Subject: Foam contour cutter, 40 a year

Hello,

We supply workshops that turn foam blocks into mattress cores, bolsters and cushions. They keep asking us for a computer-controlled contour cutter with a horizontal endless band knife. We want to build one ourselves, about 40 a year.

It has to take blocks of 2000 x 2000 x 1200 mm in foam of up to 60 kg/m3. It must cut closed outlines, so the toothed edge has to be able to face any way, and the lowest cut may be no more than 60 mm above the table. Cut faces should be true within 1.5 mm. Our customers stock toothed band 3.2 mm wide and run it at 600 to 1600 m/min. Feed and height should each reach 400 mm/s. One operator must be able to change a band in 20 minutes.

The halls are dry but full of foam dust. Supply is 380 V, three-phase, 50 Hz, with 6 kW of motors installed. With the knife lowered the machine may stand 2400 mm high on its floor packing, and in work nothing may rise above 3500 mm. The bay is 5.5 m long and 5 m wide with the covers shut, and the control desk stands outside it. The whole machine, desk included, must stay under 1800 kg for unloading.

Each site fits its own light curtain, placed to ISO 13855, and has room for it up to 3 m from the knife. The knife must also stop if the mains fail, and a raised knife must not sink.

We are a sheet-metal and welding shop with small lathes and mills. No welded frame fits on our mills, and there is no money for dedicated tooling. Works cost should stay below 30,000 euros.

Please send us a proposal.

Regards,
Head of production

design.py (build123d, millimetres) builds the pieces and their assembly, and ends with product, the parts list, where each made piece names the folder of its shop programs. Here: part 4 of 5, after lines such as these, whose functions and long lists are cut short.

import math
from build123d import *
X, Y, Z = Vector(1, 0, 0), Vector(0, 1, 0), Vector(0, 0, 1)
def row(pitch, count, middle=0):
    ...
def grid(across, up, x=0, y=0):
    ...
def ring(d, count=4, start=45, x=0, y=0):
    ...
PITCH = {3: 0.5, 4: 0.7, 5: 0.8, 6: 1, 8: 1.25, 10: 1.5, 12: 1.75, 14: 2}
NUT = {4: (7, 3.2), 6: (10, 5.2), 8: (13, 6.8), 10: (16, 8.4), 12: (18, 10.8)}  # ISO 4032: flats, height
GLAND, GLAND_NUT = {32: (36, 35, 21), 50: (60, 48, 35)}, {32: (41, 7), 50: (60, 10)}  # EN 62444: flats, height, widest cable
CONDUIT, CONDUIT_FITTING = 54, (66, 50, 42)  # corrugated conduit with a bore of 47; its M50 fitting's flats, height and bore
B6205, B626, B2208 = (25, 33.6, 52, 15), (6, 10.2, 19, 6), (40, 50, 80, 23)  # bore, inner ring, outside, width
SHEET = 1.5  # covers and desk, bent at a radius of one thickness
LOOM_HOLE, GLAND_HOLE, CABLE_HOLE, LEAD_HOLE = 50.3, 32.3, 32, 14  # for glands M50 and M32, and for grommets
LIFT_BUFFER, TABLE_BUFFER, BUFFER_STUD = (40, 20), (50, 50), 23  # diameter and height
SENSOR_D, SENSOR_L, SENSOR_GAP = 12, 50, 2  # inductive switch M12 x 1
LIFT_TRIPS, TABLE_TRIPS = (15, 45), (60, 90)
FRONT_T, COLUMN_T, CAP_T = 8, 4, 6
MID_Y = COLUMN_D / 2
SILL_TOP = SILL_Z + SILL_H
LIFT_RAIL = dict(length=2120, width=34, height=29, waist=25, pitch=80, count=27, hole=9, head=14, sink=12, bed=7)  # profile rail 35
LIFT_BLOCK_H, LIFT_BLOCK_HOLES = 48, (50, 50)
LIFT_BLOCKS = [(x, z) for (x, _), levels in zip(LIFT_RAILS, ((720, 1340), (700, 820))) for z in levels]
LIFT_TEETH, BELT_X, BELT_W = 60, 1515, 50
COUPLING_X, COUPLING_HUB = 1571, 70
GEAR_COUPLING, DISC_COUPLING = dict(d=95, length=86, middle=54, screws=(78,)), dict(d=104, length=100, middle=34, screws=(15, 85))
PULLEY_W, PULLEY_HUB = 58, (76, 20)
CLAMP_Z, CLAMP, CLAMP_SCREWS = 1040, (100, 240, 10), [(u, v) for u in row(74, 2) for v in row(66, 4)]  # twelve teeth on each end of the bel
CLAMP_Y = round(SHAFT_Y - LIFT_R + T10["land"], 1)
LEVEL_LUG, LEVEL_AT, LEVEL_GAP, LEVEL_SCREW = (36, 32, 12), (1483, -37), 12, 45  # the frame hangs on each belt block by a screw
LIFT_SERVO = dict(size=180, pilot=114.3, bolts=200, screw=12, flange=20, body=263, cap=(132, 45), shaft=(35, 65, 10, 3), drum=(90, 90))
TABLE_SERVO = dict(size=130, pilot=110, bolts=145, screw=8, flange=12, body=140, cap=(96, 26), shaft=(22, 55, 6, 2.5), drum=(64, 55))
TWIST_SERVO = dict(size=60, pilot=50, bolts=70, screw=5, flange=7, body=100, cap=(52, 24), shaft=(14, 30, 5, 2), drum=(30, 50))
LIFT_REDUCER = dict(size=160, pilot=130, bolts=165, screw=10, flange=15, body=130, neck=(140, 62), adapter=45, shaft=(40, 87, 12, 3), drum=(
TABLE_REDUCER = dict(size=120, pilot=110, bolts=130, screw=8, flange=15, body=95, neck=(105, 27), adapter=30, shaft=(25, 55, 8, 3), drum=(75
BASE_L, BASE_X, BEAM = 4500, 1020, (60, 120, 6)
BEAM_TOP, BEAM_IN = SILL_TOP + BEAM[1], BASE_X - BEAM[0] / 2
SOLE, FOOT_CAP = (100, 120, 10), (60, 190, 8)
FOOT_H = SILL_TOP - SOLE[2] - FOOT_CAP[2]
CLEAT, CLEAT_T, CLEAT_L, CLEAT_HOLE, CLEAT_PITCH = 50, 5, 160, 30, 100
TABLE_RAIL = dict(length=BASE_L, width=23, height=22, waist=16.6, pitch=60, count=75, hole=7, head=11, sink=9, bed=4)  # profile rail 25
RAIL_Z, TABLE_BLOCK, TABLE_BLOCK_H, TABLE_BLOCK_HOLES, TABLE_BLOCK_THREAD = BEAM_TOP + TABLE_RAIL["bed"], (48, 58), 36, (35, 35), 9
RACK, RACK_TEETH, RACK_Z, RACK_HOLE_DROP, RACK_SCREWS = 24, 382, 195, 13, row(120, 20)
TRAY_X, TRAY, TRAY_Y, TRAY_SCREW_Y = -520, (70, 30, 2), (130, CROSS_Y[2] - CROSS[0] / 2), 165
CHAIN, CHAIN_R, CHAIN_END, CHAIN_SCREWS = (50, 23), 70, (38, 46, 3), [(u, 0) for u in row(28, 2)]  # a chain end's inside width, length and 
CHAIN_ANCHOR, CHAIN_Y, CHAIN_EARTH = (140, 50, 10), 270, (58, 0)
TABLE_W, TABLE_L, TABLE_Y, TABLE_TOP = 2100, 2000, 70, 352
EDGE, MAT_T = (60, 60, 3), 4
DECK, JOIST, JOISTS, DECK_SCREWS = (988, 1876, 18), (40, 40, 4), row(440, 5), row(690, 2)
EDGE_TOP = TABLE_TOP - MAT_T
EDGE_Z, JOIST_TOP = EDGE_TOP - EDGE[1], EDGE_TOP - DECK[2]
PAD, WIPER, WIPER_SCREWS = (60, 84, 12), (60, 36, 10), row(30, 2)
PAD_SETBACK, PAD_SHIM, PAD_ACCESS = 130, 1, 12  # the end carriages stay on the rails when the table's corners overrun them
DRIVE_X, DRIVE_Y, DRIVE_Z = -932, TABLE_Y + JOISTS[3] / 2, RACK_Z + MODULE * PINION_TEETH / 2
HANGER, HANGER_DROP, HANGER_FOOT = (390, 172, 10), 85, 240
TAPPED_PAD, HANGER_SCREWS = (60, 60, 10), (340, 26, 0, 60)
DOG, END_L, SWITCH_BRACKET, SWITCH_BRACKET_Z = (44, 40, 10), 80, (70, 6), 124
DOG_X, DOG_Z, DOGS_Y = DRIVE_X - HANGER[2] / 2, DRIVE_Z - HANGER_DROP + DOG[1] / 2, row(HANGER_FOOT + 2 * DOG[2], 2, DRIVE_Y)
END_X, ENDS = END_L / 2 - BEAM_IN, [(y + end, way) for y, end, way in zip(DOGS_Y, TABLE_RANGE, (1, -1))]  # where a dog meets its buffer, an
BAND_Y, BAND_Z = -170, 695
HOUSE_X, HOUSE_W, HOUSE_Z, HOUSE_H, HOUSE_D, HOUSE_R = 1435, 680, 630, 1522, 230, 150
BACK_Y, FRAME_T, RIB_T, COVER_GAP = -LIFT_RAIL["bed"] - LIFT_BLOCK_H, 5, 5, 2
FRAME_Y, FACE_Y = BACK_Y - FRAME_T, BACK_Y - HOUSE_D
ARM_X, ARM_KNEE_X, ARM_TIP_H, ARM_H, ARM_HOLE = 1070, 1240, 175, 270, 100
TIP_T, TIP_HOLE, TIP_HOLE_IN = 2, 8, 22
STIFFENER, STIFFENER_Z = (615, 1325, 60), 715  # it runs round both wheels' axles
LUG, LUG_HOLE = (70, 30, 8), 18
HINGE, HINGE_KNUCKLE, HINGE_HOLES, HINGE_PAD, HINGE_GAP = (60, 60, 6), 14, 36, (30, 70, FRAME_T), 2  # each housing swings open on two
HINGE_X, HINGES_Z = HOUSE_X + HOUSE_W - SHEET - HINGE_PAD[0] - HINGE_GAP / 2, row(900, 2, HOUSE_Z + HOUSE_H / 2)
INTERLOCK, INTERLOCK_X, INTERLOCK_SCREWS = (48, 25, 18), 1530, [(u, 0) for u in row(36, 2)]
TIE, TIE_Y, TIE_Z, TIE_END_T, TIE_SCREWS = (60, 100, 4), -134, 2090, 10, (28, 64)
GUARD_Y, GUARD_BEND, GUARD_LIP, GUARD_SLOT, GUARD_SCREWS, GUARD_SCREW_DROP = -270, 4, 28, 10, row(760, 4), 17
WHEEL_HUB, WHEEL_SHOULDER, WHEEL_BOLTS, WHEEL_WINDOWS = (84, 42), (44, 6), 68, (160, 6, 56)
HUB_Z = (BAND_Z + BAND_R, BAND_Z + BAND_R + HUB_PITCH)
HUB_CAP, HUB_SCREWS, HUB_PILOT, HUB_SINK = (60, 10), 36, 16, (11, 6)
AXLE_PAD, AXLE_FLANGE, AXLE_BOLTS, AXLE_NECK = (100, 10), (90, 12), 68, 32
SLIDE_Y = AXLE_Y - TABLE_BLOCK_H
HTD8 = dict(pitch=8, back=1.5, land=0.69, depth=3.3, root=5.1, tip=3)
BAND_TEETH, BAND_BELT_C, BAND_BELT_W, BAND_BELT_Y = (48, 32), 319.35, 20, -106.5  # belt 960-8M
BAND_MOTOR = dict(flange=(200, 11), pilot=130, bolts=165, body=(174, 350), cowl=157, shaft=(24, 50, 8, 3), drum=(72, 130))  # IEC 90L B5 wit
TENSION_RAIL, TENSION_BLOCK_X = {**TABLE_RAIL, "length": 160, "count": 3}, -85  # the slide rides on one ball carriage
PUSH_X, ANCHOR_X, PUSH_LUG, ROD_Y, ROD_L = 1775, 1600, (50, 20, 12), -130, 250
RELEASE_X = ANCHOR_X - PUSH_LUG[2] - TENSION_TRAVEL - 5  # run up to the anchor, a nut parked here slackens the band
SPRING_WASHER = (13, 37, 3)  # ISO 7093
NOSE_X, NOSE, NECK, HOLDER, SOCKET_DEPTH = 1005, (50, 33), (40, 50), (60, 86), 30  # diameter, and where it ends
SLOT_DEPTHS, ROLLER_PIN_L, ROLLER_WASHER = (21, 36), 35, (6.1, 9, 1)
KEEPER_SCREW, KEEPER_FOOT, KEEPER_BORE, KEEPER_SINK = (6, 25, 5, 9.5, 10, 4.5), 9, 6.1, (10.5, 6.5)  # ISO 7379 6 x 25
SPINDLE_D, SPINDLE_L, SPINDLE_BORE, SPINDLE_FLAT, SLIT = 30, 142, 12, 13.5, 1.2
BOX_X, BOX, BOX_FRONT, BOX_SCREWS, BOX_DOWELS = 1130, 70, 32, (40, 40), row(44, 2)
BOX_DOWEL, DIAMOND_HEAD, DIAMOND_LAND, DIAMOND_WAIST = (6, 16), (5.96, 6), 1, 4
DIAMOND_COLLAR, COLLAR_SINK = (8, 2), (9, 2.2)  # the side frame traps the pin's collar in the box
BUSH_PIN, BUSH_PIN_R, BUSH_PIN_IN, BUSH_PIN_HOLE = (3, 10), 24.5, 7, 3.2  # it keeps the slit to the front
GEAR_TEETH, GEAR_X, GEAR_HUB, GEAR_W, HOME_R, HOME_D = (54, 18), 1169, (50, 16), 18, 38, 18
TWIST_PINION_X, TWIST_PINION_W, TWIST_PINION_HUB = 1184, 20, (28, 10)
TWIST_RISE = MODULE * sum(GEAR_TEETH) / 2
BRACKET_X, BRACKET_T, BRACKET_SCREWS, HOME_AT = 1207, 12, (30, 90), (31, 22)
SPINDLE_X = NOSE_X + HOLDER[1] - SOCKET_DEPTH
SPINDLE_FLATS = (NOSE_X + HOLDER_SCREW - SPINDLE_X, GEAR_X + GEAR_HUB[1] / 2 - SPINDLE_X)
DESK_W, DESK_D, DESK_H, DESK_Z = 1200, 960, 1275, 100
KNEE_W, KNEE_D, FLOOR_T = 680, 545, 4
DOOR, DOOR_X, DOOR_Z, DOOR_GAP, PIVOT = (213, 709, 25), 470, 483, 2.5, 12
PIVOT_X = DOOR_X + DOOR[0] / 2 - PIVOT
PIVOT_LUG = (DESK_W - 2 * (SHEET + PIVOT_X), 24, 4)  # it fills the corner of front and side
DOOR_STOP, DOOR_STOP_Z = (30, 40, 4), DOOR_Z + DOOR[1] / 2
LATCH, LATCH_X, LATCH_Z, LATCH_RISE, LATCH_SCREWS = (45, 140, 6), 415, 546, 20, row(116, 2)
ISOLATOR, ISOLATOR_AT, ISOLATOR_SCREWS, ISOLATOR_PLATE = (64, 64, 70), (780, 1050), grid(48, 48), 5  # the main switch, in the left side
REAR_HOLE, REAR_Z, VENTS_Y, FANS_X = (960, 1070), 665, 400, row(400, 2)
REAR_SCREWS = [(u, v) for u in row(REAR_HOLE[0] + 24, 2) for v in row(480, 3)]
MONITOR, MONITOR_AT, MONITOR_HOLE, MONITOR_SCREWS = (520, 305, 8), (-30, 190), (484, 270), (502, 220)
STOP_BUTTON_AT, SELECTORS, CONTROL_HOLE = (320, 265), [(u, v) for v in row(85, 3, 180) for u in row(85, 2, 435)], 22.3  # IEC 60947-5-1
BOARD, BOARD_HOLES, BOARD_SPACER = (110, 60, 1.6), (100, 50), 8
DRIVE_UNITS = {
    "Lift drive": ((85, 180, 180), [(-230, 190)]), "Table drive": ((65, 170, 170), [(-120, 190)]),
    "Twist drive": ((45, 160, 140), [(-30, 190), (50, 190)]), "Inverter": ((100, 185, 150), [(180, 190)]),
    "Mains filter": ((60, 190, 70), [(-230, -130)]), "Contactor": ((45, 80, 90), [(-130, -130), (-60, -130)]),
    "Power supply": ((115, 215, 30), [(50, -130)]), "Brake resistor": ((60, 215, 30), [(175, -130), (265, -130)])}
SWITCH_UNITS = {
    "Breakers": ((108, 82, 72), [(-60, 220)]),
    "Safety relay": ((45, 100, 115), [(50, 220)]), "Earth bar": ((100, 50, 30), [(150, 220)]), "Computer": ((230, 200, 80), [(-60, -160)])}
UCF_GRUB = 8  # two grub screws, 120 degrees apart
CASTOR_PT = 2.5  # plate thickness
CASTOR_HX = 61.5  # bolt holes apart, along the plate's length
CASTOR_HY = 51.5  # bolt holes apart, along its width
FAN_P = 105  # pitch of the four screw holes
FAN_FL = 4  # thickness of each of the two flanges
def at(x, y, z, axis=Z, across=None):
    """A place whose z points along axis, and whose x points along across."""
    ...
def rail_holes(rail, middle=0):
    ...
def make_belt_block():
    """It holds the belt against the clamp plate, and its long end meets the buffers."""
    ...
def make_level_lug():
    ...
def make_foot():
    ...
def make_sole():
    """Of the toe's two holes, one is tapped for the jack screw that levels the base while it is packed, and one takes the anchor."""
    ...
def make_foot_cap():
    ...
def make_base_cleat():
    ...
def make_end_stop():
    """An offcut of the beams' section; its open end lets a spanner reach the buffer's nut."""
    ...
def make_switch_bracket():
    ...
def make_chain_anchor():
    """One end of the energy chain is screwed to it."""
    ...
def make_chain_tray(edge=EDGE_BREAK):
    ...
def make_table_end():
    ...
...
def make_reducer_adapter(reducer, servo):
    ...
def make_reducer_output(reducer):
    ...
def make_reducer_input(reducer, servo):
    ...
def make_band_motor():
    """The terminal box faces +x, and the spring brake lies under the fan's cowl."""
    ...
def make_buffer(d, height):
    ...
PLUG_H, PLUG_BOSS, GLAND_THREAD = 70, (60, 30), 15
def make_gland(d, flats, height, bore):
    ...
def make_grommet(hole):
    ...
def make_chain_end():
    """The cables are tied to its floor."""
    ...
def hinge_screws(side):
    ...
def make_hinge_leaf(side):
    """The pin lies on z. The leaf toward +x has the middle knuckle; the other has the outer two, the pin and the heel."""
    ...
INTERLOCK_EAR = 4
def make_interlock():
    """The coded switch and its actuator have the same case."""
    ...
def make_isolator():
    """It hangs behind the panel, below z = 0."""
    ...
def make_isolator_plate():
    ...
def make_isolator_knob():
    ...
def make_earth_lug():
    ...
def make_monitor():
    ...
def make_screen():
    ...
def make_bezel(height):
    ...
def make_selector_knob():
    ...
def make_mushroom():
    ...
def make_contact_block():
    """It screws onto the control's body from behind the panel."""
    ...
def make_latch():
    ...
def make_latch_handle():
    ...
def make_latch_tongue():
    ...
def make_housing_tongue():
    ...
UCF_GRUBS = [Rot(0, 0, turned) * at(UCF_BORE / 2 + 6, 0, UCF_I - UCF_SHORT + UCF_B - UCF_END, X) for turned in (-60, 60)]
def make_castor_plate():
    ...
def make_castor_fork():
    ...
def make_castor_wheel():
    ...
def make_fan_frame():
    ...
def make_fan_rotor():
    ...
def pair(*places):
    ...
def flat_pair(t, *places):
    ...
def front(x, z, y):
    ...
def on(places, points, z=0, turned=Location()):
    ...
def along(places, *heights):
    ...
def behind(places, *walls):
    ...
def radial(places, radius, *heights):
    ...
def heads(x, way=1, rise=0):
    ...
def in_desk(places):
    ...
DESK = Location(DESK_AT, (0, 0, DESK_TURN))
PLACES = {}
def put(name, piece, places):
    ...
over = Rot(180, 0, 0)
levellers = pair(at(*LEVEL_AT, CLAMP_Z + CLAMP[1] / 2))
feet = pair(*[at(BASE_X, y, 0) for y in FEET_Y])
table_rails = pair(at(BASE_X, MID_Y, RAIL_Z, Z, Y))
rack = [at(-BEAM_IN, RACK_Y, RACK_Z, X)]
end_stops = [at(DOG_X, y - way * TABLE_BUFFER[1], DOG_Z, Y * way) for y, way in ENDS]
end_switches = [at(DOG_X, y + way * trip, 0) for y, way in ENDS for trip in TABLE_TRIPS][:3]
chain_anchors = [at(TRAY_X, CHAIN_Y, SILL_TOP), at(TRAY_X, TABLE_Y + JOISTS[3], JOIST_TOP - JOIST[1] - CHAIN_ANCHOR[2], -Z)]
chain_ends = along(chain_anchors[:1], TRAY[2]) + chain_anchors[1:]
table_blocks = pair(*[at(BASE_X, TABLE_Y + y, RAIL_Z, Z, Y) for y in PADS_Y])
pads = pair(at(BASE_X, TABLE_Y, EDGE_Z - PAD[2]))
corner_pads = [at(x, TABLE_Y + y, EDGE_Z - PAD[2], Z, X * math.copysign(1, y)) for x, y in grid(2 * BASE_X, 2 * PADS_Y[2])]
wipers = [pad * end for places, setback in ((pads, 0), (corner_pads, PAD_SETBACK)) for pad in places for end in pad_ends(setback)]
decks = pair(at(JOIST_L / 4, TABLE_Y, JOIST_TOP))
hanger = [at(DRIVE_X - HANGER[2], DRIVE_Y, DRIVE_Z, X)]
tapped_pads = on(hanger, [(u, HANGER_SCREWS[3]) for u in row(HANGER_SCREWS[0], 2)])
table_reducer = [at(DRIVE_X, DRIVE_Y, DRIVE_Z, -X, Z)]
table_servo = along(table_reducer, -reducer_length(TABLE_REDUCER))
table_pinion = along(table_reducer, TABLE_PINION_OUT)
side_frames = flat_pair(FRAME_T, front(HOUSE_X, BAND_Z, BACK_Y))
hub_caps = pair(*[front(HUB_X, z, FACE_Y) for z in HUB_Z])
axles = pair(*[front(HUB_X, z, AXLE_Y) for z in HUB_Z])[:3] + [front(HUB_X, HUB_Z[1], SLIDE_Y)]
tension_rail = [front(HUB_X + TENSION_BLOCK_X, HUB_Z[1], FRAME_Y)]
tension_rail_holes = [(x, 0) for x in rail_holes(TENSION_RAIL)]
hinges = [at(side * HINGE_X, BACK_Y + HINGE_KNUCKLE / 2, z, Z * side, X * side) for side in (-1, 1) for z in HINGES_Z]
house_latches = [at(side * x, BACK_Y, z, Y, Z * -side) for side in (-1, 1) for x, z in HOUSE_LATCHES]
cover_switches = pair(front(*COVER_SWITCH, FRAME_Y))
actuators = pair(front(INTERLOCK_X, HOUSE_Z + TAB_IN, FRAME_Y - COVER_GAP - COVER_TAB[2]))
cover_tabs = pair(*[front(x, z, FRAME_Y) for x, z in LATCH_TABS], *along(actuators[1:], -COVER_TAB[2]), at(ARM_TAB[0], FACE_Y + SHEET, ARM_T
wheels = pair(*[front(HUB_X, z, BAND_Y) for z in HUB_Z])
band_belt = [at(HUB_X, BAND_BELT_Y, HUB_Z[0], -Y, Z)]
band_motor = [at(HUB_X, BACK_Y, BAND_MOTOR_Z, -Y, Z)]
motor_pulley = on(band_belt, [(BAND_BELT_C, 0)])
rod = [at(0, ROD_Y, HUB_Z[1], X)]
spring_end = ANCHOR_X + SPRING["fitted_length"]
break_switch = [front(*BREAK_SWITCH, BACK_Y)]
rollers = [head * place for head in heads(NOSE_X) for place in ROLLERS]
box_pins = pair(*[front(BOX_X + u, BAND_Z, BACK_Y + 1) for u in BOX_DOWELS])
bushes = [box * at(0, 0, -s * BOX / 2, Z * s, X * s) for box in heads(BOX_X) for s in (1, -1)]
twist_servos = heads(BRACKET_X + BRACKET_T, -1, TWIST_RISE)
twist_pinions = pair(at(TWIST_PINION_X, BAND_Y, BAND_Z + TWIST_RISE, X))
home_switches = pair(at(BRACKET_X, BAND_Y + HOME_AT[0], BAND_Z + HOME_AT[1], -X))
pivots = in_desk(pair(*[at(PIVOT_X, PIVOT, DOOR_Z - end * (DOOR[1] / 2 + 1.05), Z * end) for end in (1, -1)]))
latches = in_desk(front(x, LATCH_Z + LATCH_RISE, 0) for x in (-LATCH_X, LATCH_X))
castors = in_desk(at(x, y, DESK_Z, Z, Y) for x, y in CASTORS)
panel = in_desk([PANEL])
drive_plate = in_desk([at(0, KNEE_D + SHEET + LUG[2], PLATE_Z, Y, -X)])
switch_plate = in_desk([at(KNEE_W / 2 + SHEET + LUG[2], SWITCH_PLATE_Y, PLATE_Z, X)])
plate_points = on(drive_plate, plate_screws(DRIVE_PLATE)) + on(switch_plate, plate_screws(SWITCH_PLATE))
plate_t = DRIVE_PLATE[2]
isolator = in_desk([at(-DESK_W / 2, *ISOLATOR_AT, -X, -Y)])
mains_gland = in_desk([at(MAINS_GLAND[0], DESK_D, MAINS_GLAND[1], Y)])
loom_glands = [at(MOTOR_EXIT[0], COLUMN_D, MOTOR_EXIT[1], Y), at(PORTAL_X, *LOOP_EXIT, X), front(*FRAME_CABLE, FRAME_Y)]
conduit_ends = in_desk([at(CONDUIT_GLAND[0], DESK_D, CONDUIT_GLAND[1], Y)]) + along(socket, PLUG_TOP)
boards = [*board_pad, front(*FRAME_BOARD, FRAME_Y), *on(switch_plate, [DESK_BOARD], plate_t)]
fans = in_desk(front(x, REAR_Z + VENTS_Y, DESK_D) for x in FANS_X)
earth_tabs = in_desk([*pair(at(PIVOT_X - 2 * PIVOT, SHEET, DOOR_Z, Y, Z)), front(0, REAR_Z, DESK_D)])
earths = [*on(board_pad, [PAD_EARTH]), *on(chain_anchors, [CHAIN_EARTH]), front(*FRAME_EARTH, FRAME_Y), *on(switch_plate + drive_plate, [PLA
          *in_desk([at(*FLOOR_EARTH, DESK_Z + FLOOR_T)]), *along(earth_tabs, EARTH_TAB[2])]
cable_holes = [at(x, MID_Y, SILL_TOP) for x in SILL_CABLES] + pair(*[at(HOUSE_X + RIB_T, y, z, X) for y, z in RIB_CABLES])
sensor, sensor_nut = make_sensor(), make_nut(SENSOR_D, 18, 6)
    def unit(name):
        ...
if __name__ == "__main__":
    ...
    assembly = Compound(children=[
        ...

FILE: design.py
        *put("Sole", make_sole(), on(feet, [((SOLE[0] - BEAM[0]) / 2, 0)])),  # Sole
        *put("Foot", make_foot(), along(feet, SOLE[2] + FOOT_H / 2)),  # Foot
        *put("Foot cap", make_foot_cap(), along(feet, SOLE[2] + FOOT_H)),  # Foot cap
        *put("Base cleat", make_base_cleat(), [at(s * BEAM_IN, MID_Y, SILL_TOP, Y * s, X * -s) for s in (-1, 1)]),  # Base cleat
        *put("Cleat screw", make_cap_screw(6, 12), pair(*[at(BEAM_IN - CLEAT_HOLE, y, SILL_TOP + CLEAT_T) for y in row(CLEAT_PITCH, 2, MID_Y)])),  # Cleat screw
        *put("Table rail bed", make_rail_bed(TABLE_RAIL), along(table_rails, -TABLE_RAIL["bed"])),  # Table rail bed
        *put("Table rail", make_rail(TABLE_RAIL), table_rails),  # Table rail
        *put("Table rail screw", make_cap_screw(6, 25), on(table_rails, [(x, 0) for x in rail_holes(TABLE_RAIL)], TABLE_RAIL["height"] - TABLE_RAIL["sink"])),  # Table rail screw
        *put("Rack", make_rack(), rack),  # Rack
        *put("Rack screw", make_cap_screw(6, 30), on(rack, [(x, -RACK_HOLE_DROP) for x in RACK_SCREWS], RACK)),  # Rack screw
        *put("End stop", make_end_stop(), [at(END_X, y - way * (TABLE_BUFFER[1] + BEAM[1] / 2), DOG_Z, X, Z * -way) for y, way in ENDS]),  # End stop
        *put("Switch bracket", make_switch_bracket(), [at(END_X, y + way * sum(TABLE_TRIPS) / 2, SWITCH_BRACKET_Z) for y, way in ENDS]),  # Switch bracket
        *put("Table buffer", make_buffer(*TABLE_BUFFER), end_stops),  # Table buffer
        *put("Table buffer nut", make_lock_nut(8), on(end_stops, [(0, 0)], -BEAM[2], over)),  # Table buffer nut
        *put("Table sensor", sensor, along(end_switches, DRIVE_Z - HANGER_DROP - SENSOR_GAP)),  # Table sensor
        *put("Table sensor nut", sensor_nut, along(end_switches, SWITCH_BRACKET_Z + SWITCH_BRACKET[1])),  # Table sensor nut
        *put("Chain tray", make_chain_tray(), [front(TRAY_X, SILL_TOP, TRAY_Y[1])]),  # Chain tray
        *put("Tray screw", make_button_screw(6, 8), [at(TRAY_X, TRAY_SCREW_Y, SILL_TOP + TRAY[2])]),  # Tray screw
        *put("Chain anchor", make_chain_anchor(), along(chain_anchors, -CHAIN_ANCHOR[2])),  # Chain anchor
        *put("Chain end", make_chain_end(), chain_ends),  # Chain end
        *put("Chain screw", make_button_screw(4, 12), on(chain_ends, CHAIN_SCREWS, CHAIN_END[2])),  # Chain screw

        *put("Table end", make_table_end(), [at(0, TABLE_Y + s * (TABLE_L - EDGE[0]) / 2, EDGE_Z + EDGE[1] / 2, X * s, Y * s) for s in (-1, 1)]),  # Table end
        *put("Table side", make_table_side(), [at(s * (TABLE_W - EDGE[0]) / 2, TABLE_Y, EDGE_Z + EDGE[1] / 2, Y * -s, X * s) for s in (-1, 1)]),  # Table side
        *put("Joist", make_joist(), [at(0, TABLE_Y + y, JOIST_TOP - JOIST[1] / 2, X) for y in JOISTS]),  # Joist
        *put("Block pad", make_block_pad(), pads),  # Block pad
        *put("Corner pad", make_corner_pad(), corner_pads),  # Corner pad
        *put("Block shim", make_block_shim(), along(pads + corner_pads, -PAD_SHIM)),  # Block shim
        *put("Table block", make_table_block(), table_blocks),  # Table block
        *put("Table block screw", make_cap_screw(6, 20), on(pads + corner_pads, grid(*TABLE_BLOCK_HOLES), PAD[2])),  # Table block screw
        *put("Wiper", make_wiper(), wipers),  # Wiper
        *put("Wiper screw", make_countersunk_screw(4, 16), on(wipers, [(x, -PAD[2] / 2) for x in WIPER_SCREWS], WIPER[2])),  # Wiper screw
        *put("Deck", make_deck(), decks),  # Deck
        *put("Deck screw", make_countersunk_screw(4, 25), on(decks, [(x, y) for x in DECK_SCREWS for y in JOISTS], DECK[2])),  # Deck screw
        *put("Mat", make_mat(), [at(0, TABLE_Y, EDGE_TOP)]),  # Mat
        *put("Table dog", make_table_dog(), [at(DOG_X, y, DOG_Z, way) for y, way in zip(DOGS_Y, (Y, -Y))]),  # Table dog
        *put("Tapped pad", make_tapped_pad(), along(tapped_pads, -TAPPED_PAD[2])),  # Tapped pad
        *put("Drive hanger", make_drive_hanger(), hanger),  # Drive hanger
        *put("Hanger screw", make_cap_screw(8, 20), on(hanger, grid(*HANGER_SCREWS), HANGER[2])),  # Hanger screw
        *put("Table reducer", make_reducer(TABLE_REDUCER, TABLE_SERVO), table_reducer),  # Table reducer
        *put("Table reducer adapter", make_reducer_adapter(TABLE_REDUCER, TABLE_SERVO), table_reducer),  # Table reducer adapter
        *put("Table reducer output", make_reducer_output(TABLE_REDUCER), table_reducer),  # Table reducer output
        *put("Table reducer input", make_reducer_input(TABLE_REDUCER, TABLE_SERVO), table_reducer),  # Table reducer input
        *put("Table reducer screw", make_cap_screw(8, 25), on(table_reducer, ring(TABLE_REDUCER["bolts"]), -TABLE_REDUCER["flange"], over)),  # Table reducer screw
        *put("Table servo", make_servo(TABLE_SERVO), table_servo),  # Table servo
        *put("Table servo shaft", make_rotor(TABLE_SERVO), table_servo),  # Table servo shaft
        *put("Table servo screw", make_cap_screw(8, 30), on(table_servo, ring(TABLE_SERVO["bolts"]), -TABLE_SERVO["flange"], over)),  # Table servo screw
        *put("Table pinion", make_table_pinion(), table_pinion),  # Table pinion
        *put("Table pinion screw", make_set_screw(6, 12), radial(table_pinion, TABLE_PINION_HUB[0] / 2 - 0.5, TABLE_PINION_HUB[1] / 2)),  # Table pinion screw

        *put("Lift block", make_lift_block(), pair(*[at(x, -LIFT_RAIL["bed"], z, -Y, Z) for x, z in LIFT_BLOCKS])),  # Lift block
        *put("Lift block screw", make_cap_screw(8, 16), pair(*[front(x, z, FRAME_Y) for x, z in BLOCK_SCREWS])),  # Lift block screw
        *put("Left side frame", make_left_side_frame(), side_frames[:1]),  # Left side frame
        *put("Right side frame", make_right_side_frame(), side_frames[1:]),  # Right side frame
        *put("Frame rib", make_frame_rib(), flat_pair(RIB_T, at(HOUSE_X, BAND_Y, BAND_Z, X))),  # Frame rib
        *put("Frame stiffener", make_frame_stiffener(), pair(front(HOUSE_X + RIB_T, STIFFENER_Z + STIFFENER[1] / 2, FRAME_Y))),  # Frame stiffener
        *put("Tip plate", make_tip_plate(), flat_pair(TIP_T, at(ARM_X, BAND_Y, BAND_Z, X))),  # Tip plate
        *put("Belt block", make_belt_block(), pair(at(BELT_X, BACK_Y, CLAMP_Z, Y))),  # Belt block
        *put("Clamp plate", make_clamp_plate(), pair(front(BELT_X, CLAMP_Z, CLAMP_Y))),  # Clamp plate
        *put("Clamp screw", make_cap_screw(8, 55), on(pair(front(BELT_X, CLAMP_Z, FRAME_Y)), CLAMP_SCREWS)),  # Clamp screw
        *put("Level lug", make_level_lug(), [at(x, BACK_Y + LEVEL_LUG[1] / 2, CLAMP_Z + CLAMP[1] / 2 + LEVEL_GAP) for x in row(2 * LEVEL_AT[0], 2)]),  # Level lug
        *put("Level screw", make_hex_bolt(10, LEVEL_SCREW), along(levellers, LEVEL_SCREW)),  # Level screw
        *put("Level nut", make_nut(10, *NUT[10]), along(levellers, LEVEL_GAP + LEVEL_LUG[2])),  # Level nut
        *put("Tie tube", make_tie_tube(), [at(0, TIE_Y, TIE_Z, X)]),  # Tie tube
        *put("Tie end", make_tie_end(), pair(at(HOUSE_X - TIE_END_T, TIE_Y, TIE_Z, X))),  # Tie end
        *put("Tie screw", make_cap_screw(8, 16), on(pair(at(HOUSE_X, TIE_Y, TIE_Z, X)), grid(*TIE_SCREWS), RIB_T)),  # Tie screw
        *put("Band guard", make_band_guard(), [at(0, TIE_Y, TIE_Z, X)]),  # Band guard
        *put("Guard screw", make_button_screw(4, 6), [at(x, TIE_Y + TIE[0] / 2 + SHEET, TIE_Z + TIE[1] / 2 - GUARD_SCREW_DROP, Y) for x in GUARD_SCREWS]),  # Guard screw
        *put("Housing front", make_housing_front(), flat_pair(SHEET, front(HOUSE_X, BAND_Z, FACE_Y + SHEET))),  # Housing front
        *put("Housing rim", make_housing_rim(), pair(front(HOUSE_X, HOUSE_Z + HOUSE_H / 2, BACK_Y))),  # Housing rim
        *put("Left arm cover", make_left_arm_cover(), [at(-ARM_X, FACE_Y, BAND_Z, Y, -X)]),  # Left arm cover
        *put("Right arm cover", make_right_arm_cover(), [at(ARM_X, FACE_Y, BAND_Z, Y, -X)]),  # Right arm cover
        *put("Left arm roof", make_left_arm_roof(), [front(-ARM_X, BAND_Z, BACK_Y)]),  # Left arm roof
        *put("Right arm roof", make_right_arm_roof(), [front(ARM_X, BAND_Z, BACK_Y)]),  # Right arm roof
        *put("Lug", make_lug(), pair(*[front(x, z, FRAME_Y) for x, z in ARM_LUGS]) + on(plate_points, [(0, 0)], -LUG[2], Rot(0, 0, 90))),  # Lug
        *put("Cover screw", make_cap_screw(6, 12), pair(*[at(x, BACK_Y, z, Y) for x, z in ARM_LUGS])),  # Cover screw
        *put("Cover tab", make_cover_tab(), cover_tabs),  # Cover tab
        *put("Hinge pad", make_hinge_pad(), pair(*[front(HINGE_X + (HINGE_GAP + HINGE_PAD[0]) / 2, z, BACK_Y) for z in HINGES_Z])),  # Hinge pad
        *put("Hinge", make_hinge_leaf(-1), hinges),  # Hinge
        *put("Hinge leaf", make_hinge_leaf(1), hinges),  # Hinge leaf
        *put("Hinge screw", make_button_screw(5, 12), [place * screw for side in (-1, 1) for place in hinges for screw in hinge_screws(side)]),  # Hinge screw
        *put("Housing latch", make_latch(), house_latches),  # Housing latch
        *put("Housing handle", make_latch_handle(), house_latches),  # Housing handle
        *put("Housing tongue", make_housing_tongue(), pair(*[at(x, BACK_Y, z, Y, way) for (x, z), way in zip(HOUSE_LATCHES, (-Z, Z))])),  # Housing tongue
        *put("Housing tongue screw", make_flanged_screw(), on(house_latches, [(0, 0)], -11.1, over)),  # Housing tongue screw
        *put("Housing latch screw", make_button_screw(4, 8), on(house_latches, [(0, v - LATCH_RISE) for v in LATCH_SCREWS], -FRAME_T, over)),  # Housing latch screw
        *put("Cover switch", make_interlock(), cover_switches),  # Cover switch
        *put("Cover actuator", make_interlock(), actuators),  # Cover actuator
        *put("Interlock screw", make_button_screw(4, 8), on(cover_switches + actuators, INTERLOCK_SCREWS, INTERLOCK_EAR)),  # Interlock screw
        *put("Hub cap", make_hub_cap(), hub_caps),  # Hub cap
        *put("Hub ring", make_hub_ring(), along(hub_caps, -SHEET - LUG[2])),  # Hub ring
        *put("Hub screw", make_cap_screw(6, 12), on(hub_caps, ring(HUB_SCREWS, 4, 0), HUB_CAP[1] - HUB_SINK[1])),  # Hub screw
        *put("Frame sensor", sensor, along(break_switch, FRAME_T + TABLE_BLOCK_H - SENSOR_GAP)),  # Frame sensor
        *put("Frame sensor nut", sensor_nut, along(break_switch, -6)),  # Frame sensor nut

        *put("Axle pad", make_axle_pad(), along(axles[:3], -AXLE_PAD[1])),  # Axle pad
        *put("Wheel axle", make_wheel_axle(), axles[:3]),  # Wheel axle
        *put("Tension axle", make_tension_axle(), axles[3:]),  # Tension axle
        *put("Axle screw", make_cap_screw(8, 20), on(axles, ring(AXLE_BOLTS), AXLE_FLANGE[1])),  # Axle screw
        *put("Tracking screw", make_set_screw(6, 16), on(axles, ring(AXLE_BOLTS, 4, 0), 16)),  # Tracking screw
        *put("Band wheel", make_band_wheel(), along(wheels, -WHEEL_HUB[1] / 2)),  # Band wheel
        *put("Tyre", make_tyre(), wheels),  # Tyre
        *put("Wheel inner ring", make_inner_ring(B6205), along(wheels, -B6205[3], 0)),  # Wheel inner ring
        *put("Wheel outer ring", make_outer_ring(B6205), along(wheels, -B6205[3], 0)),  # Wheel outer ring
        *put("Wheel circlip", make_circlip(45, WHEEL_GROOVE[0], 2), along(wheels, B6205[3] + 0.05)),  # Wheel circlip
        *put("Axle nut", make_nut(AXLE_THREAD[0], 30, 10), along(wheels, B6205[3])),  # Axle nut
        *put("Band", make_band(), [front(0, sum(HUB_Z) / 2, BAND_Y)]),  # Band
        *put("Wheel pulley", make_wheel_pulley(), band_belt),  # Wheel pulley
        *put("Wheel pulley screw", make_cap_screw(6, 55), on(wheels[2:3], ring(WHEEL_BOLTS), WHEEL_HUB[1] / 2)),  # Wheel pulley screw
        *put("Band belt", make_belt(HTD8, BAND_TEETH, BAND_BELT_C, BAND_BELT_W), band_belt),  # Band belt
        *put("Band motor", make_band_motor(), band_motor),  # Band motor
        *put("Band motor shaft", make_rotor(BAND_MOTOR), band_motor),  # Band motor shaft
        *put("Band motor bolt", make_cap_screw(10, 30), on(band_motor, ring(BAND_MOTOR["bolts"]), FRAME_T)),  # Band motor bolt
        *put("Band motor nut", make_lock_nut(10), on(band_motor, ring(BAND_MOTOR["bolts"]), -BAND_MOTOR["flange"][1], over)),  # Band motor nut
        *put("Motor pulley", make_motor_pulley(), motor_pulley),  # Motor pulley
        *put("Motor pulley screw", make_set_screw(6, 12), radial(motor_pulley, MOTOR_HUB[0] / 2, -(BAND_BELT_W + 6 + MOTOR_HUB[1]) / 2)),  # Motor pulley screw
        *put("Tension rail", make_rail(TENSION_RAIL), tension_rail),  # Tension rail
        *put("Tension rail screw", make_cap_screw(6, 25), on(tension_rail, tension_rail_holes, TENSION_RAIL["height"] - TENSION_RAIL["sink"])),  # Tension rail screw
        *put("Tension rail nut", make_nut(6, *NUT[6]), on(tension_rail, tension_rail_holes, -FRAME_T, over)),  # Tension rail nut
        *put("Tension block", make_table_block(), tension_rail),  # Tension block
        *put("Tension block screw", make_cap_screw(6, 16), on(tension_rail, grid(*TABLE_BLOCK_HOLES), FRAME_Y - SLIDE_Y)),  # Tension block screw
        *put("Tension slide", make_tension_slide(), along(axles[3:], -AXLE_PAD[1])),  # Tension slide
        *put("Slide screw", make_shoulder_screw(10, 50, 8, 13, 16, 7), [front(*SLIDE_SCREW, FRAME_Y)]),  # Slide screw
        *put("Slide nut", make_nut(8, *NUT[8]), behind(PLACES["Slide screw"], FRAME_T)),  # Slide nut
        *put("Push lug", make_push_lug(), along(rod, PUSH_X)),  # Push lug
        *put("Spring anchor", make_spring_anchor(), along(rod, ANCHOR_X - PUSH_LUG[2])),  # Spring anchor
        *put("Spring rod", make_rod(12, ROD_L), along(rod, PUSH_X + PUSH_LUG[2])),  # Spring rod
        *put("Tension spring", make_tension_spring(), along(rod, ANCHOR_X)),  # Tension spring
        *put("Spring washer", make_sleeve(*SPRING_WASHER), along(rod, spring_end)),  # Spring washer
        *put("Spring nut", make_nut(12, *NUT[12]), along(rod, PUSH_X - NUT[12][1], spring_end + SPRING_WASHER[2] + NUT[12][1], spring_end + SPRING_WASHER[2])),  # Spring nut
        *put("Release nut", make_lock_nut(12), behind(rod, -RELEASE_X)),  # Release nut

        *put("Head box", make_head_box(), heads(BOX_X)),  # Head box
        *put("Head box screw", make_cap_screw(8, 20), on(pair(at(BOX_X, BACK_Y, BAND_Z, Y)), grid(*BOX_SCREWS))),  # Head box screw
        *put("Head box dowel", make_dowel(*BOX_DOWEL), box_pins[::2]),  # Head box dowel
        *put("Head box diamond pin", make_diamond_pin(), along(box_pins[1::2], COLLAR_SINK[1] - DIAMOND_COLLAR[1])),  # Head box diamond pin
        *put("Head bush", make_head_bush(), bushes),  # Head bush
        *put("Bush pin", make_dowel(*BUSH_PIN), on(bushes, [(0, -BUSH_PIN_R)], BUSH_PIN_IN - BUSH_PIN[1])),  # Bush pin
        *put("Spindle", make_spindle(), heads(SPINDLE_X)),  # Spindle
        *put("Roller holder", make_roller_holder(), heads(NOSE_X)),  # Roller holder
        *put("Twist gear", make_twist_gear(), heads(GEAR_X)),  # Twist gear
        *put("Spindle screw", make_set_screw(6, 12), radial(heads(SPINDLE_X), SPINDLE_FLAT + 12, *SPINDLE_FLATS)),  # Spindle screw
        *put("Roller pin", make_dowel(B626[0], ROLLER_PIN_L), along(rollers[:3] + rollers[4:7], -ROLLER_PIN_L / 2)),  # Roller pin
        *put("Keeper screw", make_shoulder_screw(*KEEPER_SCREW), along(rollers[3::4], -KEEPER_FOOT)),  # Keeper screw
        *put("Roller washer", make_sleeve(*ROLLER_WASHER), along(rollers, -B626[3] / 2 - ROLLER_WASHER[2], B626[3] / 2)),  # Roller washer
        *put("Roller inner ring", make_inner_ring(B626), along(rollers, -B626[3] / 2)),  # Roller inner ring
        *put("Roller", make_outer_ring(B626), along(rollers, -B626[3] / 2)),  # Roller
        *put("Servo bracket", make_servo_bracket(), flat_pair(BRACKET_T, heads(BRACKET_X)[1])),  # Servo bracket
        *put("Bracket screw", make_cap_screw(6, 16), pair(*[at(BRACKET_X + BRACKET_T / 2, BACK_Y, BAND_Z + v, Y) for v in BRACKET_SCREWS])),  # Bracket screw
        *put("Twist servo", make_servo(TWIST_SERVO), twist_servos),  # Twist servo
        *put("Twist servo shaft", make_rotor(TWIST_SERVO), pair(at(BRACKET_X + BRACKET_T, BAND_Y, BAND_Z + TWIST_RISE, -X))),  # Twist servo shaft
        *put("Twist servo screw", make_cap_screw(5, 16), on(twist_servos, ring(TWIST_SERVO["bolts"]), -TWIST_SERVO["flange"], over)),  # Twist servo screw
        *put("Twist pinion", make_twist_pinion(), twist_pinions),  # Twist pinion
        *put("Twist pinion screw", make_set_screw(4, 5), radial(twist_pinions, TWIST_PINION_HUB[0] / 2, TWIST_PINION_W + TWIST_PINION_HUB[1] / 2)),  # Twist pinion screw
        *put("Twist sensor", sensor, along(home_switches, SENSOR_GAP)),  # Twist sensor
        *put("Twist sensor nut", sensor_nut, along(home_switches, -BRACKET_T - 6)),  # Twist sensor nut

        *put("Desk floor", make_desk_floor(), in_desk([at(0, 0, DESK_Z)])),  # Desk floor
        *put("Switch side", make_switch_side(), in_desk([at(-DESK_W / 2, 0, 0, X)])),  # Switch side
        *put("Desk side", make_desk_side(), in_desk([at(DESK_IN / 2, 0, 0, X)])),  # Desk side
        *put("Desk top", make_desk_top(), in_desk([ACROSS])),  # Desk top
        *put("Desk back", make_desk_back(), in_desk([front(0, DESK_Z, DESK_D)])),  # Desk back
        *put("Knee well", make_knee_well(), in_desk([at(0, 0, DESK_Z)])),  # Knee well
        *put("Pedestal front", make_pedestal_front(), in_desk(flat_pair(SHEET, front(DOOR_X, DOOR_Z, SHEET)))),  # Pedestal front
        *put("Rear cover", make_rear_cover(), in_desk([at(0, DESK_D, REAR_Z, Y, -X)])),  # Rear cover
        *put("Rear cover screw", make_tapping_screw(), on(PLACES["Rear cover"], REAR_SCREWS, SHEET)),  # Rear cover screw
        *put("Fan", make_fan_frame(), fans),  # Fan
        *put("Fan rotor", make_fan_rotor(), fans),  # Fan rotor
        *put("Fan screw", make_button_screw(4, 12), on(fans, grid(FAN_P, FAN_P), -SHEET, over)),  # Fan screw
        *put("Fan nut", make_lock_nut(4), on(fans, grid(FAN_P, FAN_P), FAN_FL)),  # Fan nut
        *put("Left door", make_left_door(), in_desk([at(-DOOR_X, 0, DOOR_Z, Y, -X)])),  # Left door
        *put("Right door", make_right_door(), in_desk([at(DOOR_X, 0, DOOR_Z, Y, -X)])),  # Right door
        *put("Pivot lug", make_pivot_lug(), in_desk(at(x, PIVOT, z) for x, z in grid(2 * PIVOT_X, DOOR[1] + 2.1 + PIVOT_LUG[2], 0, DOOR_Z - PIVOT_LUG[2] / 2))),  # Pivot lug
        *put("Door stop", make_door_stop(), in_desk(pair(at(KNEE_W / 2 + SHEET + DOOR_STOP[0] / 2, DOOR[2], DOOR_STOP_Z, Y)))),  # Door stop
        *put("Pivot screw", make_shoulder_screw(5, 6.1, 4, 8, 9, 4), pivots),  # Pivot screw
        *put("Pivot washer", make_sleeve(5.3, 10, 1), pivots),  # Pivot washer
        *put("Latch", make_latch(), latches),  # Latch
        *put("Latch handle", make_latch_handle(), latches),  # Latch handle
        *put("Latch tongue", make_latch_tongue(), in_desk(pair(at(LATCH_X, 0, LATCH_Z + LATCH_RISE, -Y, -X)))),  # Latch tongue
        *put("Tongue screw", make_flanged_screw(), on(latches, [(0, 0)], -11.1, over)),  # Tongue screw

        *put("Latch screw", make_button_screw(4, 6), on(latches, [(0, v - LATCH_RISE) for v in LATCH_SCREWS], -SHEET, over)),  # Latch screw
        *put("Castor plate", make_castor_plate(), castors),  # Castor plate
        *put("Castor fork", make_castor_fork(), castors),  # Castor fork
        *put("Castor wheel", make_castor_wheel(), castors),  # Castor wheel
        *put("Castor screw", make_button_screw(8, 16), on(castors, grid(CASTOR_HX, CASTOR_HY), -CASTOR_PT, over)),  # Castor screw
        *put("Castor nut", make_lock_nut(8), on(castors, grid(CASTOR_HX, CASTOR_HY), FLOOR_T)),  # Castor nut
        *put("Monitor", make_monitor(), on(panel, [MONITOR_AT])),  # Monitor
        *put("Screen", make_screen(), on(panel, [MONITOR_AT], MONITOR[2] - 3)),  # Screen
        *put("Monitor screw", make_button_screw(4, 6), on(panel, grid(*MONITOR_SCREWS, *MONITOR_AT), -SHEET, over)),  # Monitor screw
        *put("Stop button", make_bezel(14), on(panel, [STOP_BUTTON_AT])),  # Stop button
        *put("Stop button head", make_mushroom(), on(panel, [STOP_BUTTON_AT])),  # Stop button head
        *put("Selector", make_bezel(9), on(panel, SELECTORS)),  # Selector
        *put("Selector knob", make_selector_knob(), on(panel, SELECTORS)),  # Selector knob
        *put("Contact block", make_contact_block(), on(panel, [*SELECTORS, STOP_BUTTON_AT], -SHEET)),  # Contact block
        *put("Gland", make_gland(32, *GLAND[32]), mains_gland),  # Gland
        *put("Gland nut", make_nut(32, *GLAND_NUT[32]), behind(mains_gland, SHEET)),  # Gland nut
        *put("Loom gland", make_gland(50, *GLAND[50]), loom_glands),  # Loom gland
        *put("Conduit fitting", make_gland(50, *CONDUIT_FITTING), conduit_ends),  # Conduit fitting
        *put("Loom gland nut", make_nut(50, *GLAND_NUT[50]), behind(loom_glands + conduit_ends[:1], COLUMN_T, COLUMN_T, FRAME_T, SHEET)),  # Loom gland nut
        *put("Drive plate", make_drive_plate(), drive_plate),  # Drive plate
        *put("Switch plate", make_switch_plate(), switch_plate),  # Switch plate
        *put("Plate screw", make_button_screw(6, 10), along(plate_points, plate_t)),  # Plate screw
        *unit("Lift drive"),  # Lift drive
        *unit("Table drive"),  # Table drive
        *unit("Twist drive"),  # Twist drive
        *unit("Inverter"),  # Inverter
        *unit("Mains filter"),  # Mains filter
        *unit("Contactor"),  # Contactor
        *unit("Power supply"),  # Power supply
        *unit("Brake resistor"),  # Brake resistor
        *put("Isolator", make_isolator(), along(isolator, -SHEET)),  # Isolator
        *put("Isolator plate", make_isolator_plate(), isolator),  # Isolator plate
        *put("Isolator knob", make_isolator_knob(), isolator),  # Isolator knob
        *put("Isolator screw", make_button_screw(4, 12), on(isolator, ISOLATOR_SCREWS, ISOLATOR_PLATE)),  # Isolator screw
        *unit("Breakers"),  # Breakers
        *unit("Safety relay"),  # Safety relay
        *unit("Earth bar"),  # Earth bar
        *unit("Computer"),  # Computer
        *put("Drive plate screw", make_button_screw(4, 6), on(drive_plate, unit_screws(DRIVE_UNITS), plate_t + 2)),  # Drive plate screw
        *put("Switch plate screw", make_button_screw(4, 6), on(switch_plate, unit_screws(SWITCH_UNITS), plate_t + 2)),  # Switch plate screw
        *put("Sensor board", make_sensor_board(), along(boards, BOARD_SPACER)),  # Sensor board
        *put("Board spacer", make_sleeve(3.2, 6, BOARD_SPACER), on(boards, grid(*BOARD_HOLES))),  # Board spacer
        *put("Board screw", make_cap_screw(3, 14), on(boards, grid(*BOARD_HOLES), BOARD_SPACER + BOARD[2])),  # Board screw
        *put("Earth tab", make_earth_tab(), earth_tabs),  # Earth tab
        *put("Earth lug", make_earth_lug(), earths),  # Earth lug
        *put("Earth screw", make_button_screw(4, 6), along(earths, 1)),  # Earth screw
        *put("Cable grommet", make_grommet(CABLE_HOLE), cable_holes),  # Cable grommet
        *put("Lead grommet", make_grommet(LEAD_HOLE), [front(*BREAK_CABLE, FRAME_Y)]),  # Lead grommet
    ])

    # ---- Names of copies: of a pair, the left ones come first
    def every(*names):
        return [f"{name}-{k + 1}" for name in names for k in range(len(PLACES[name]))]

    def share(index, parts, *names):
        """The index-th of so many equal shares of each piece's copies."""
        return [copy for name in names for size in [len(PLACES[name]) // parts] for copy in every(name)[index * size:(index + 1) * size]]

    def place_of(copy):
        name, _, number = copy.rpartition("-")
        return PLACES[name][int(number) - 1]

    def spot(copy, *point):
        return (place_of(copy) * Pos(*point or (0, 0, 0))).position

    def axis_of(copy):
        return Plane(place_of(copy)).z_dir

    SIDES = [(0, -1, "left"), (1, 1, "right")]
    DESK_X, DESK_Y = Plane(DESK).x_dir, Plane(DESK).y_dir
    COLUMNS, BEAMS, ARM_ROOFS = every("Left column", "Right column"), every("Left base beam", "Right base beam"), every("Left arm roof", "Right arm roof")
    FRAMES, ARM_COVERS, DOORS = every("Left side frame", "Right side frame"), every("Left arm cover", "Right arm cover"), every("Left door", "Right door")
    GROMMETS = dict(zip(every("Cable grommet", "Lead grommet"), [*every("Sill") * 2, *sorted(every("Frame rib") * 2), FRAMES[1]]))
    KNIFE_GROMMETS = [copy for copy, wall in GROMMETS.items() if wall in FRAMES + every("Frame rib")]
    EARTHED = ["portal", "base", "table", "knife frame", "switch plate", "drive plate", "desk", "left door", "right door", "rear cover"]
    EARTHS = {name: share(k, len(EARTHED), "Earth lug", "Earth screw") for k, name in enumerate(EARTHED)}
    COVER_LUGS, DESK_LUGS, DESK_SIDES = every("Lug")[:4], every("Lug")[4:], every("Switch side", "Desk side")
    ARM_TABS, RIM_TABS = every("Cover tab")[3::4], [share(k, 2, "Cover tab")[:3] + share(k, 2, "Hinge pad") for k, _, _ in SIDES]

    # ---- Pieces
    GREY, WHITE, STEEL, DC01, ALUMINIUM = "#727377 paint", "#e9e9ec paint", "mild steel S235", "steel DC01", "aluminium 6061-T6"
    MADE = [
        (STEEL, GREY, "Foot plate, Column front, Left column, Right column, Column cap, Sill, Rail post, Post cap, Top beam, Rail pad, Top beam end, Gearbox pad, "
         "Bulkhead, Drive bulkhead, Board pad, Lift stop, Idler cheek, Left base beam, Right base beam, Cross tube, Sole, Foot, Foot cap, Base cleat, End stop, "
         "Switch bracket, Chain tray, Chain anchor, Drive hanger, Table dog, Tie tube, Tie end"),
        (DC01, GREY, "Hatch, Band guard"), ("galvanised steel DX51D", "zinc steel", "Top beam shim, Post shim, Block shim"),
        (STEEL, WHITE, "Table end, Table side, Joist, Block pad, Corner pad, Tapped pad, Left side frame, Right side frame, Frame rib, Frame stiffener, Tip plate, "
         "Axle pad, Spring anchor, Level lug, Lug, Cover tab, Hinge pad, Desk floor, Pivot lug, Door stop, Earth tab"),
        (DC01, WHITE, "Housing front, Housing rim, Left arm cover, Right arm cover, Left arm roof, Right arm roof, Desk side, Switch side, Desk top, Desk back, Knee well, "
         "Pedestal front, Rear cover, Left door, Right door"),
        (STEEL, "zinc steel", "Bearing plate, Hub ring, Tension slide, Push lug, Drive plate, Switch plate"),
        ("free-cutting steel 11SMnPb30", "zinc steel", "Hub cap"),
        ("structural steel S355", GREY, "Cross shaft, Shaft end"),
        ("steel C45", "blackened steel", "Drive stub, Stub shaft, Idler axle, Wheel axle, Tension axle, Spindle, Twist gear, Twist pinion"),
        (ALUMINIUM, "aluminium", "Belt block, Band wheel, Head box, Roller holder, Servo bracket"),
        ("acetal (POM)", "black plastic", "Head bush"), ("spring steel", "blackened steel", "Tension spring"),
        ("acetal (POM)", "#e01a14 plastic", "Wiper"), ("plywood", "plywood", "Deck"), ("FR4", "green plastic", "Sensor board")]
    # Set screws, axle nuts and the screws of all that turns go in with medium threadlocker.
    STANDARD = {
        "ISO4762 M3x14": "Board screw", "ISO4762 M4x10": "Socket screw", "ISO4762 M5x16": "Twist servo screw",
        "ISO4762 M6x12": "Cleat screw, Cover screw, Hub screw", "ISO4762 M6x16": "Post screw, Bracket screw, Tension block screw", "ISO4762 M6x20": "Table block screw",
        "ISO4762 M6x25": "Table rail screw, Tension rail screw", "ISO4762 M6x30": "Rack screw", "ISO4762 M6x55": "Wheel pulley screw",
        "ISO4762 M8x16": "Lift block screw, Tie screw", "ISO4762 M8x20": "Hanger screw, Axle screw, Head box screw",
        "ISO4762 M8x25": "Table reducer screw", "ISO4762 M8x30": "Table servo screw", "ISO4762 M8x35": "Lift rail screw", "ISO4762 M8x40": "Rail end screw",
        "ISO4762 M8x55": "Clamp screw", f"ISO4017 M10x{LEVEL_SCREW}": "Level screw", "ISO4762 M12x35": "Bearing plate bolt", "ISO7089 M12": "Top beam washer, Bearing plate washer",
        "ISO4762 M10x30": "Lift reducer screw, Band motor bolt", "ISO4017 M10x80": "Draw screw", "ISO4762 M12x25": "Top beam bolt",
        "ISO4762 M12x40": "Lift servo screw", "ISO4762 M14x30": "Bulkhead bolt", "ISO4762 M14x35": "Flange unit bolt",
        "ISO7380 M4x6": "Hatch screw, Guard screw, Latch screw, Monitor screw, Drive plate screw, Switch plate screw, Earth screw",
        "ISO7380 M4x8": "Housing latch screw, Interlock screw", "ISO7380 M4x12": "Fan screw, Chain screw, Isolator screw",
        "ISO7380 M5x12": "Hinge screw", "ISO7380 M6x8": "Tray screw", "ISO7380 M6x10": "Plate screw", "ISO7380 M8x16": "Castor screw",
        "ISO10642 M4x16": "Wiper screw", "ISO10642 M4x25": "Deck screw", "TAPPING 4.2x9.5": "Rear cover screw",
        "ISO4026 M4x5": "Twist pinion screw", "ISO4026 M6x12": "Table pinion screw, Motor pulley screw, Spindle screw",
        "ISO4026 M6x16": "Tracking screw", "ISO4026 M8x6": "Grub screw", "ISO4026 M8x12": "Lift pulley screw, Coupling screw, Disc coupling screw",
        "ISO4032 M6": "Tension rail nut", "ISO4032 M8": "Slide nut", "ISO4032 M10": "Draw nut, Draw lock nut, Level nut", "ISO4032 M12": "Spring nut", "ISO4035 M20x1.5": "Axle nut",
        "ISO10511 M4": "Fan nut", "ISO7040 M8": "Lift buffer nut, Table buffer nut, Castor nut", "ISO7040 M10": "Band motor nut", "ISO7040 M12": "Release nut",
        "ISO4035 M12x1": "Lift sensor nut, Table sensor nut, Frame sensor nut, Twist sensor nut", "NYLON M5": "Pivot washer", f"ROD M12x{ROD_L}": "Spring rod",
        "ISO2338 3x10": "Bush pin", "ISO2338 6x16": "Head box dowel", f"ISO2338 6x{ROLLER_PIN_L}": "Roller pin",
        # The bearings 6205 are the sealed kind, 2RS
        "BEARING 6205": "Idler inner ring, Idler outer ring, Wheel inner ring, Wheel outer ring"}

    def thread(male, d, start, end, pitch=None):
        return [{"male": male, "d": d, "pitch": pitch or PITCH[d], "from": start, "to": end}]

    def tapped(d, points, top, bottom):
        return [t for u, v in points for t in thread(False, d, (u, v, top), (u, v, bottom))]

    def hub_thread(d, shaft, hub_d, z):
        return thread(False, d, (hub_d / 2, 0, z), (shaft[0] / 2 + shaft[3], 0, z))

    def bought(name, material, finish, grams, threads=None, **more):
        return {"bought": name, "material": material, "finish": finish, "grams": grams, **({"threads": threads} if threads else {}), **more}

    def geared_servo(prefix, motor, gearbox, servo, reducer, grams):
        end = -reducer_length(reducer)
        return {f"{prefix} servo": bought(motor, "aluminium", "black paint", grams[0]), f"{prefix} servo shaft": bought(motor, "steel", "steel", grams[1]),
                f"{prefix} reducer": bought(gearbox, "steel", "aluminium", grams[2]),
                f"{prefix} reducer adapter": bought(gearbox, "aluminium", "black paint", grams[3], tapped(servo["screw"], ring(servo["bolts"]), end, end + 24)),
                f"{prefix} reducer output": bought(gearbox, "steel", "steel", grams[4]), f"{prefix} reducer input": bought(gearbox, "steel", "steel", grams[5])}

    TWIST_MOTOR = "AC servo motor, frame 60, 220 V 400 W, 1.27 N m, 3000 rpm, absolute encoder, 17 bits a turn and 16 bits of turns, with battery"
    INDUCTION_MOTOR = "IEC induction brake motor 90L B5, 2.2 kW, 2870 rpm, 230/400 V, spring brake 16 N m, released by 24 V 30 W"
    ROLLER = "high-speed ball bearing 626-2Z, 6 x 19 x 6, non-contact shields, spindle grease, 40000 rpm"  # 30200 rpm at the band's top speed
    STUB_BEARING = "self-aligning ball bearing 2208-2RS, 40 x 80 x 23"
    HOUSE_HINGE, MAIN_HANDLE = "screw-on steel hinge 60 x 60, stop at 135 degrees, 1.5 kN", "main switch handle, red on yellow, 64 x 64, locks off with a padlock"
    CASTOR = "swivel castor, top plate 77 x 67, 75 x 25 rubber, 60 kg"
    FAN = "axial fan 120 x 120 x 25, 24 V, 135 m3/h"
    UCF = "square flange bearing UCF208 for a 40 mm shaft, locked by two grub screws"
    DISPLAY, LOCK = "panel monitor 22 inch, 24 V 30 W", "cabinet lock with key-locked turn handle, plate 140 x 45"
    ESTOP, SELECTOR = "emergency stop button 22 mm, 48 mm head, twist release", "panel selector switch 22 mm, 44 mm bezel"
    pieces = {name: {"folder": name.lower().replace(" ", "_"), "material": material, "finish": finish} for material, finish, names in MADE for name in names.split(", ")}
    pieces |= {name: {"bought": standard} for standard, names in STANDARD.items() for name in names.split(", ")}
    pieces["Lift rail screw"]["finish"] = pieces["Rail end screw"]["finish"] = pieces["Table rail screw"]["finish"] = "zinc steel"
    pieces |= geared_servo("Lift", "AC servo motor, frame 180, 380 V 2 kW, 9.55 N m, 2000 rpm, 24 V brake 30 N m, 17-bit encoder",
                           "planetary reducer 160, 40:1", LIFT_SERVO, LIFT_REDUCER, (15500, 4000, 13000, 3300, 3500, 1200))
    pieces |= geared_servo("Table", "AC servo motor, frame 130, 380 V 1 kW, 4.77 N m, 2000 rpm, 17-bit encoder",
                           "planetary reducer 120, 15:1", TABLE_SERVO, TABLE_REDUCER, (5200, 1500, 5000, 1200, 1300, 500))
    pieces |= {f"{axis} sensor": bought("inductive proximity switch M12 x 1, flush type, 24 V PNP, 4 mm", "brass", "nickel", 25, thread(True, SENSOR_D, (0, 0, 0), (0, 0, -SENSOR_L), 1))
               for axis in ("Lift", "Table", "Frame", "Twist")}
    pieces |= {name: bought(text, "steel", "steel", grams, [t for z in size["screws"] for t in hub_thread(8, LIFT_REDUCER["shaft"], COUPLING_HUB, z)])
               for name, text, size, grams in (
                   ("Coupling", "curved-tooth gear coupling, all steel, bores 40 with keyways, 930 N m, 0.5 mm and 1 degree out of line", GEAR_COUPLING, 2900),
                   ("Disc coupling", "disc coupling, one steel pack, bores 40 with keyways, 450 N m, 900 peak, 1 degree out of line", DISC_COUPLING, 2800))}
    pieces |= {f"{axis} block": bought("ball guide carriage 25, low and narrow, screwed from above, 26.5 kN", "bearing steel", "ground steel", 510,
                                       tapped(6, grid(*TABLE_BLOCK_HOLES), TABLE_BLOCK_H, TABLE_BLOCK_H - TABLE_BLOCK_THREAD)) for axis in ("Table", "Tension")}
    BUFFER_THREAD = thread(True, 8, (0, 0, 0), (0, 0, -BUFFER_STUD))
    pieces |= {
        "Lift rail": bought("profile rail 35, 2120 long", "bearing steel", "ground steel", 13350),
        "Table rail": bought("profile rail 25, 4500 long", "bearing steel", "ground steel", 14450),
        "Lift block": bought("ball guide carriage 35, low, 49.5 kN", "bearing steel", "ground steel", 1250, tapped(8, grid(*LIFT_BLOCK_HOLES), LIFT_BLOCK_H, LIFT_BLOCK_H - 12)),
        "Tension rail": bought("profile rail 25, 160 long", "bearing steel", "ground steel", 510),
        **{f"{axis} rail bed": bought(f"steel-filled epoxy chocking resin, {grams} g, poured in place", "epoxy resin", GREY, grams) for axis, grams in (("Lift", 1000), ("Table", 800))},
        "Lift buffer": bought("rubber stop buffer 40 x 20, one stud M8 x 23", "rubber", "black rubber", 55, BUFFER_THREAD),
        "Table buffer": bought("cellular polyurethane crane buffer 50 x 50, 100 J, one stud M8 x 23", "TPU", "black rubber", 90, BUFFER_THREAD),  # the loaded table brings 72 J
        "Stub inner ring": bought(STUB_BEARING, "bearing steel", "steel", 130), "Stub outer ring": bought(STUB_BEARING, "bearing steel", "steel", 380),
        "Roller inner ring": bought(ROLLER, "bearing steel", "steel", 2), "Roller": bought(ROLLER, "bearing steel", "steel", 6.5),
        "Head box diamond pin": bought("diamond locating pin, hardened, shank 6 m6 x 8, collar 8 x 2, head 5.96 x 6, lands 1 wide", "bearing steel", "ground steel", 3.2),
        "Roller washer": bought("shim washer 6 x 9 x 1", "steel", "steel", 0.3),
        "Keeper screw": bought("shoulder screw ISO 7379 6 x 25, M5", "steel", "blackened steel", 9, thread(True, 5, (0, 0, 0), (0, 0, -KEEPER_SCREW[3]))),
        "Coupling key": bought("square-ended key DIN 6885 B, 12 x 8 x 40", "steel C45", "steel", 30),
        "Chain end": bought("end bracket with tie comb, sold on the energy chain 38 x 18 inside, radius 70, 1400 long", "PA6", "black plastic", 20),
        "Hinge": bought(HOUSE_HINGE, "steel", "zinc steel", 165), "Hinge leaf": bought(HOUSE_HINGE, "steel", "zinc steel", 95),
        "Housing tongue": bought("flat lock tongue 35, square 8", "steel", "zinc steel", 17),
        "Cover switch": bought("coded RFID safety switch 24 V, two monitored channels, wired in series, PL e", "PBT-GF30", "yellow plastic", 35),
        "Cover actuator": bought("coded tag for the RFID guard interlock", "PBT-GF30", "yellow plastic", 20),
        "Conduit fitting": bought("conduit gland M50 x 1.5 for corrugated conduit 54", "PA6", "grey plastic", 110, thread(True, 50, (0, 0, 0), (0, 0, -GLAND_THREAD), 1.5)),
        "Flange unit": bought(UCF, "cast iron", "green paint", 1280), "Flange unit outer ring": bought(UCF, "bearing steel", "steel", 341),
        "Flange unit inner ring": bought(UCF, "bearing steel", "steel", 279, [t for grub in UCF_GRUBS for t in thread(False, UCF_GRUB, grub.position, (grub * Pos(0, 0, -6)).position)]),
        "Key": bought("round-ended key DIN 6885 A, 12 x 8 x 63", "steel C45", "steel", 46),
        "Spring washer": bought("wide washer ISO 7093, 13 x 37 x 3", "steel", "zinc steel", 22),
        "Lift pulley": bought("timing pulley T10, 60 teeth, 50 mm belt, bore 40, keyway", "aluminium", "aluminium", 4200,
                              hub_thread(8, LIFT_REDUCER["shaft"], PULLEY_HUB[0], -(PULLEY_W + PULLEY_HUB[1]) / 2)),
        "Lift idler": bought("timing pulley T10, 60 teeth, 50 mm belt, bored for two bearings 6205", "aluminium", "aluminium", 3950),
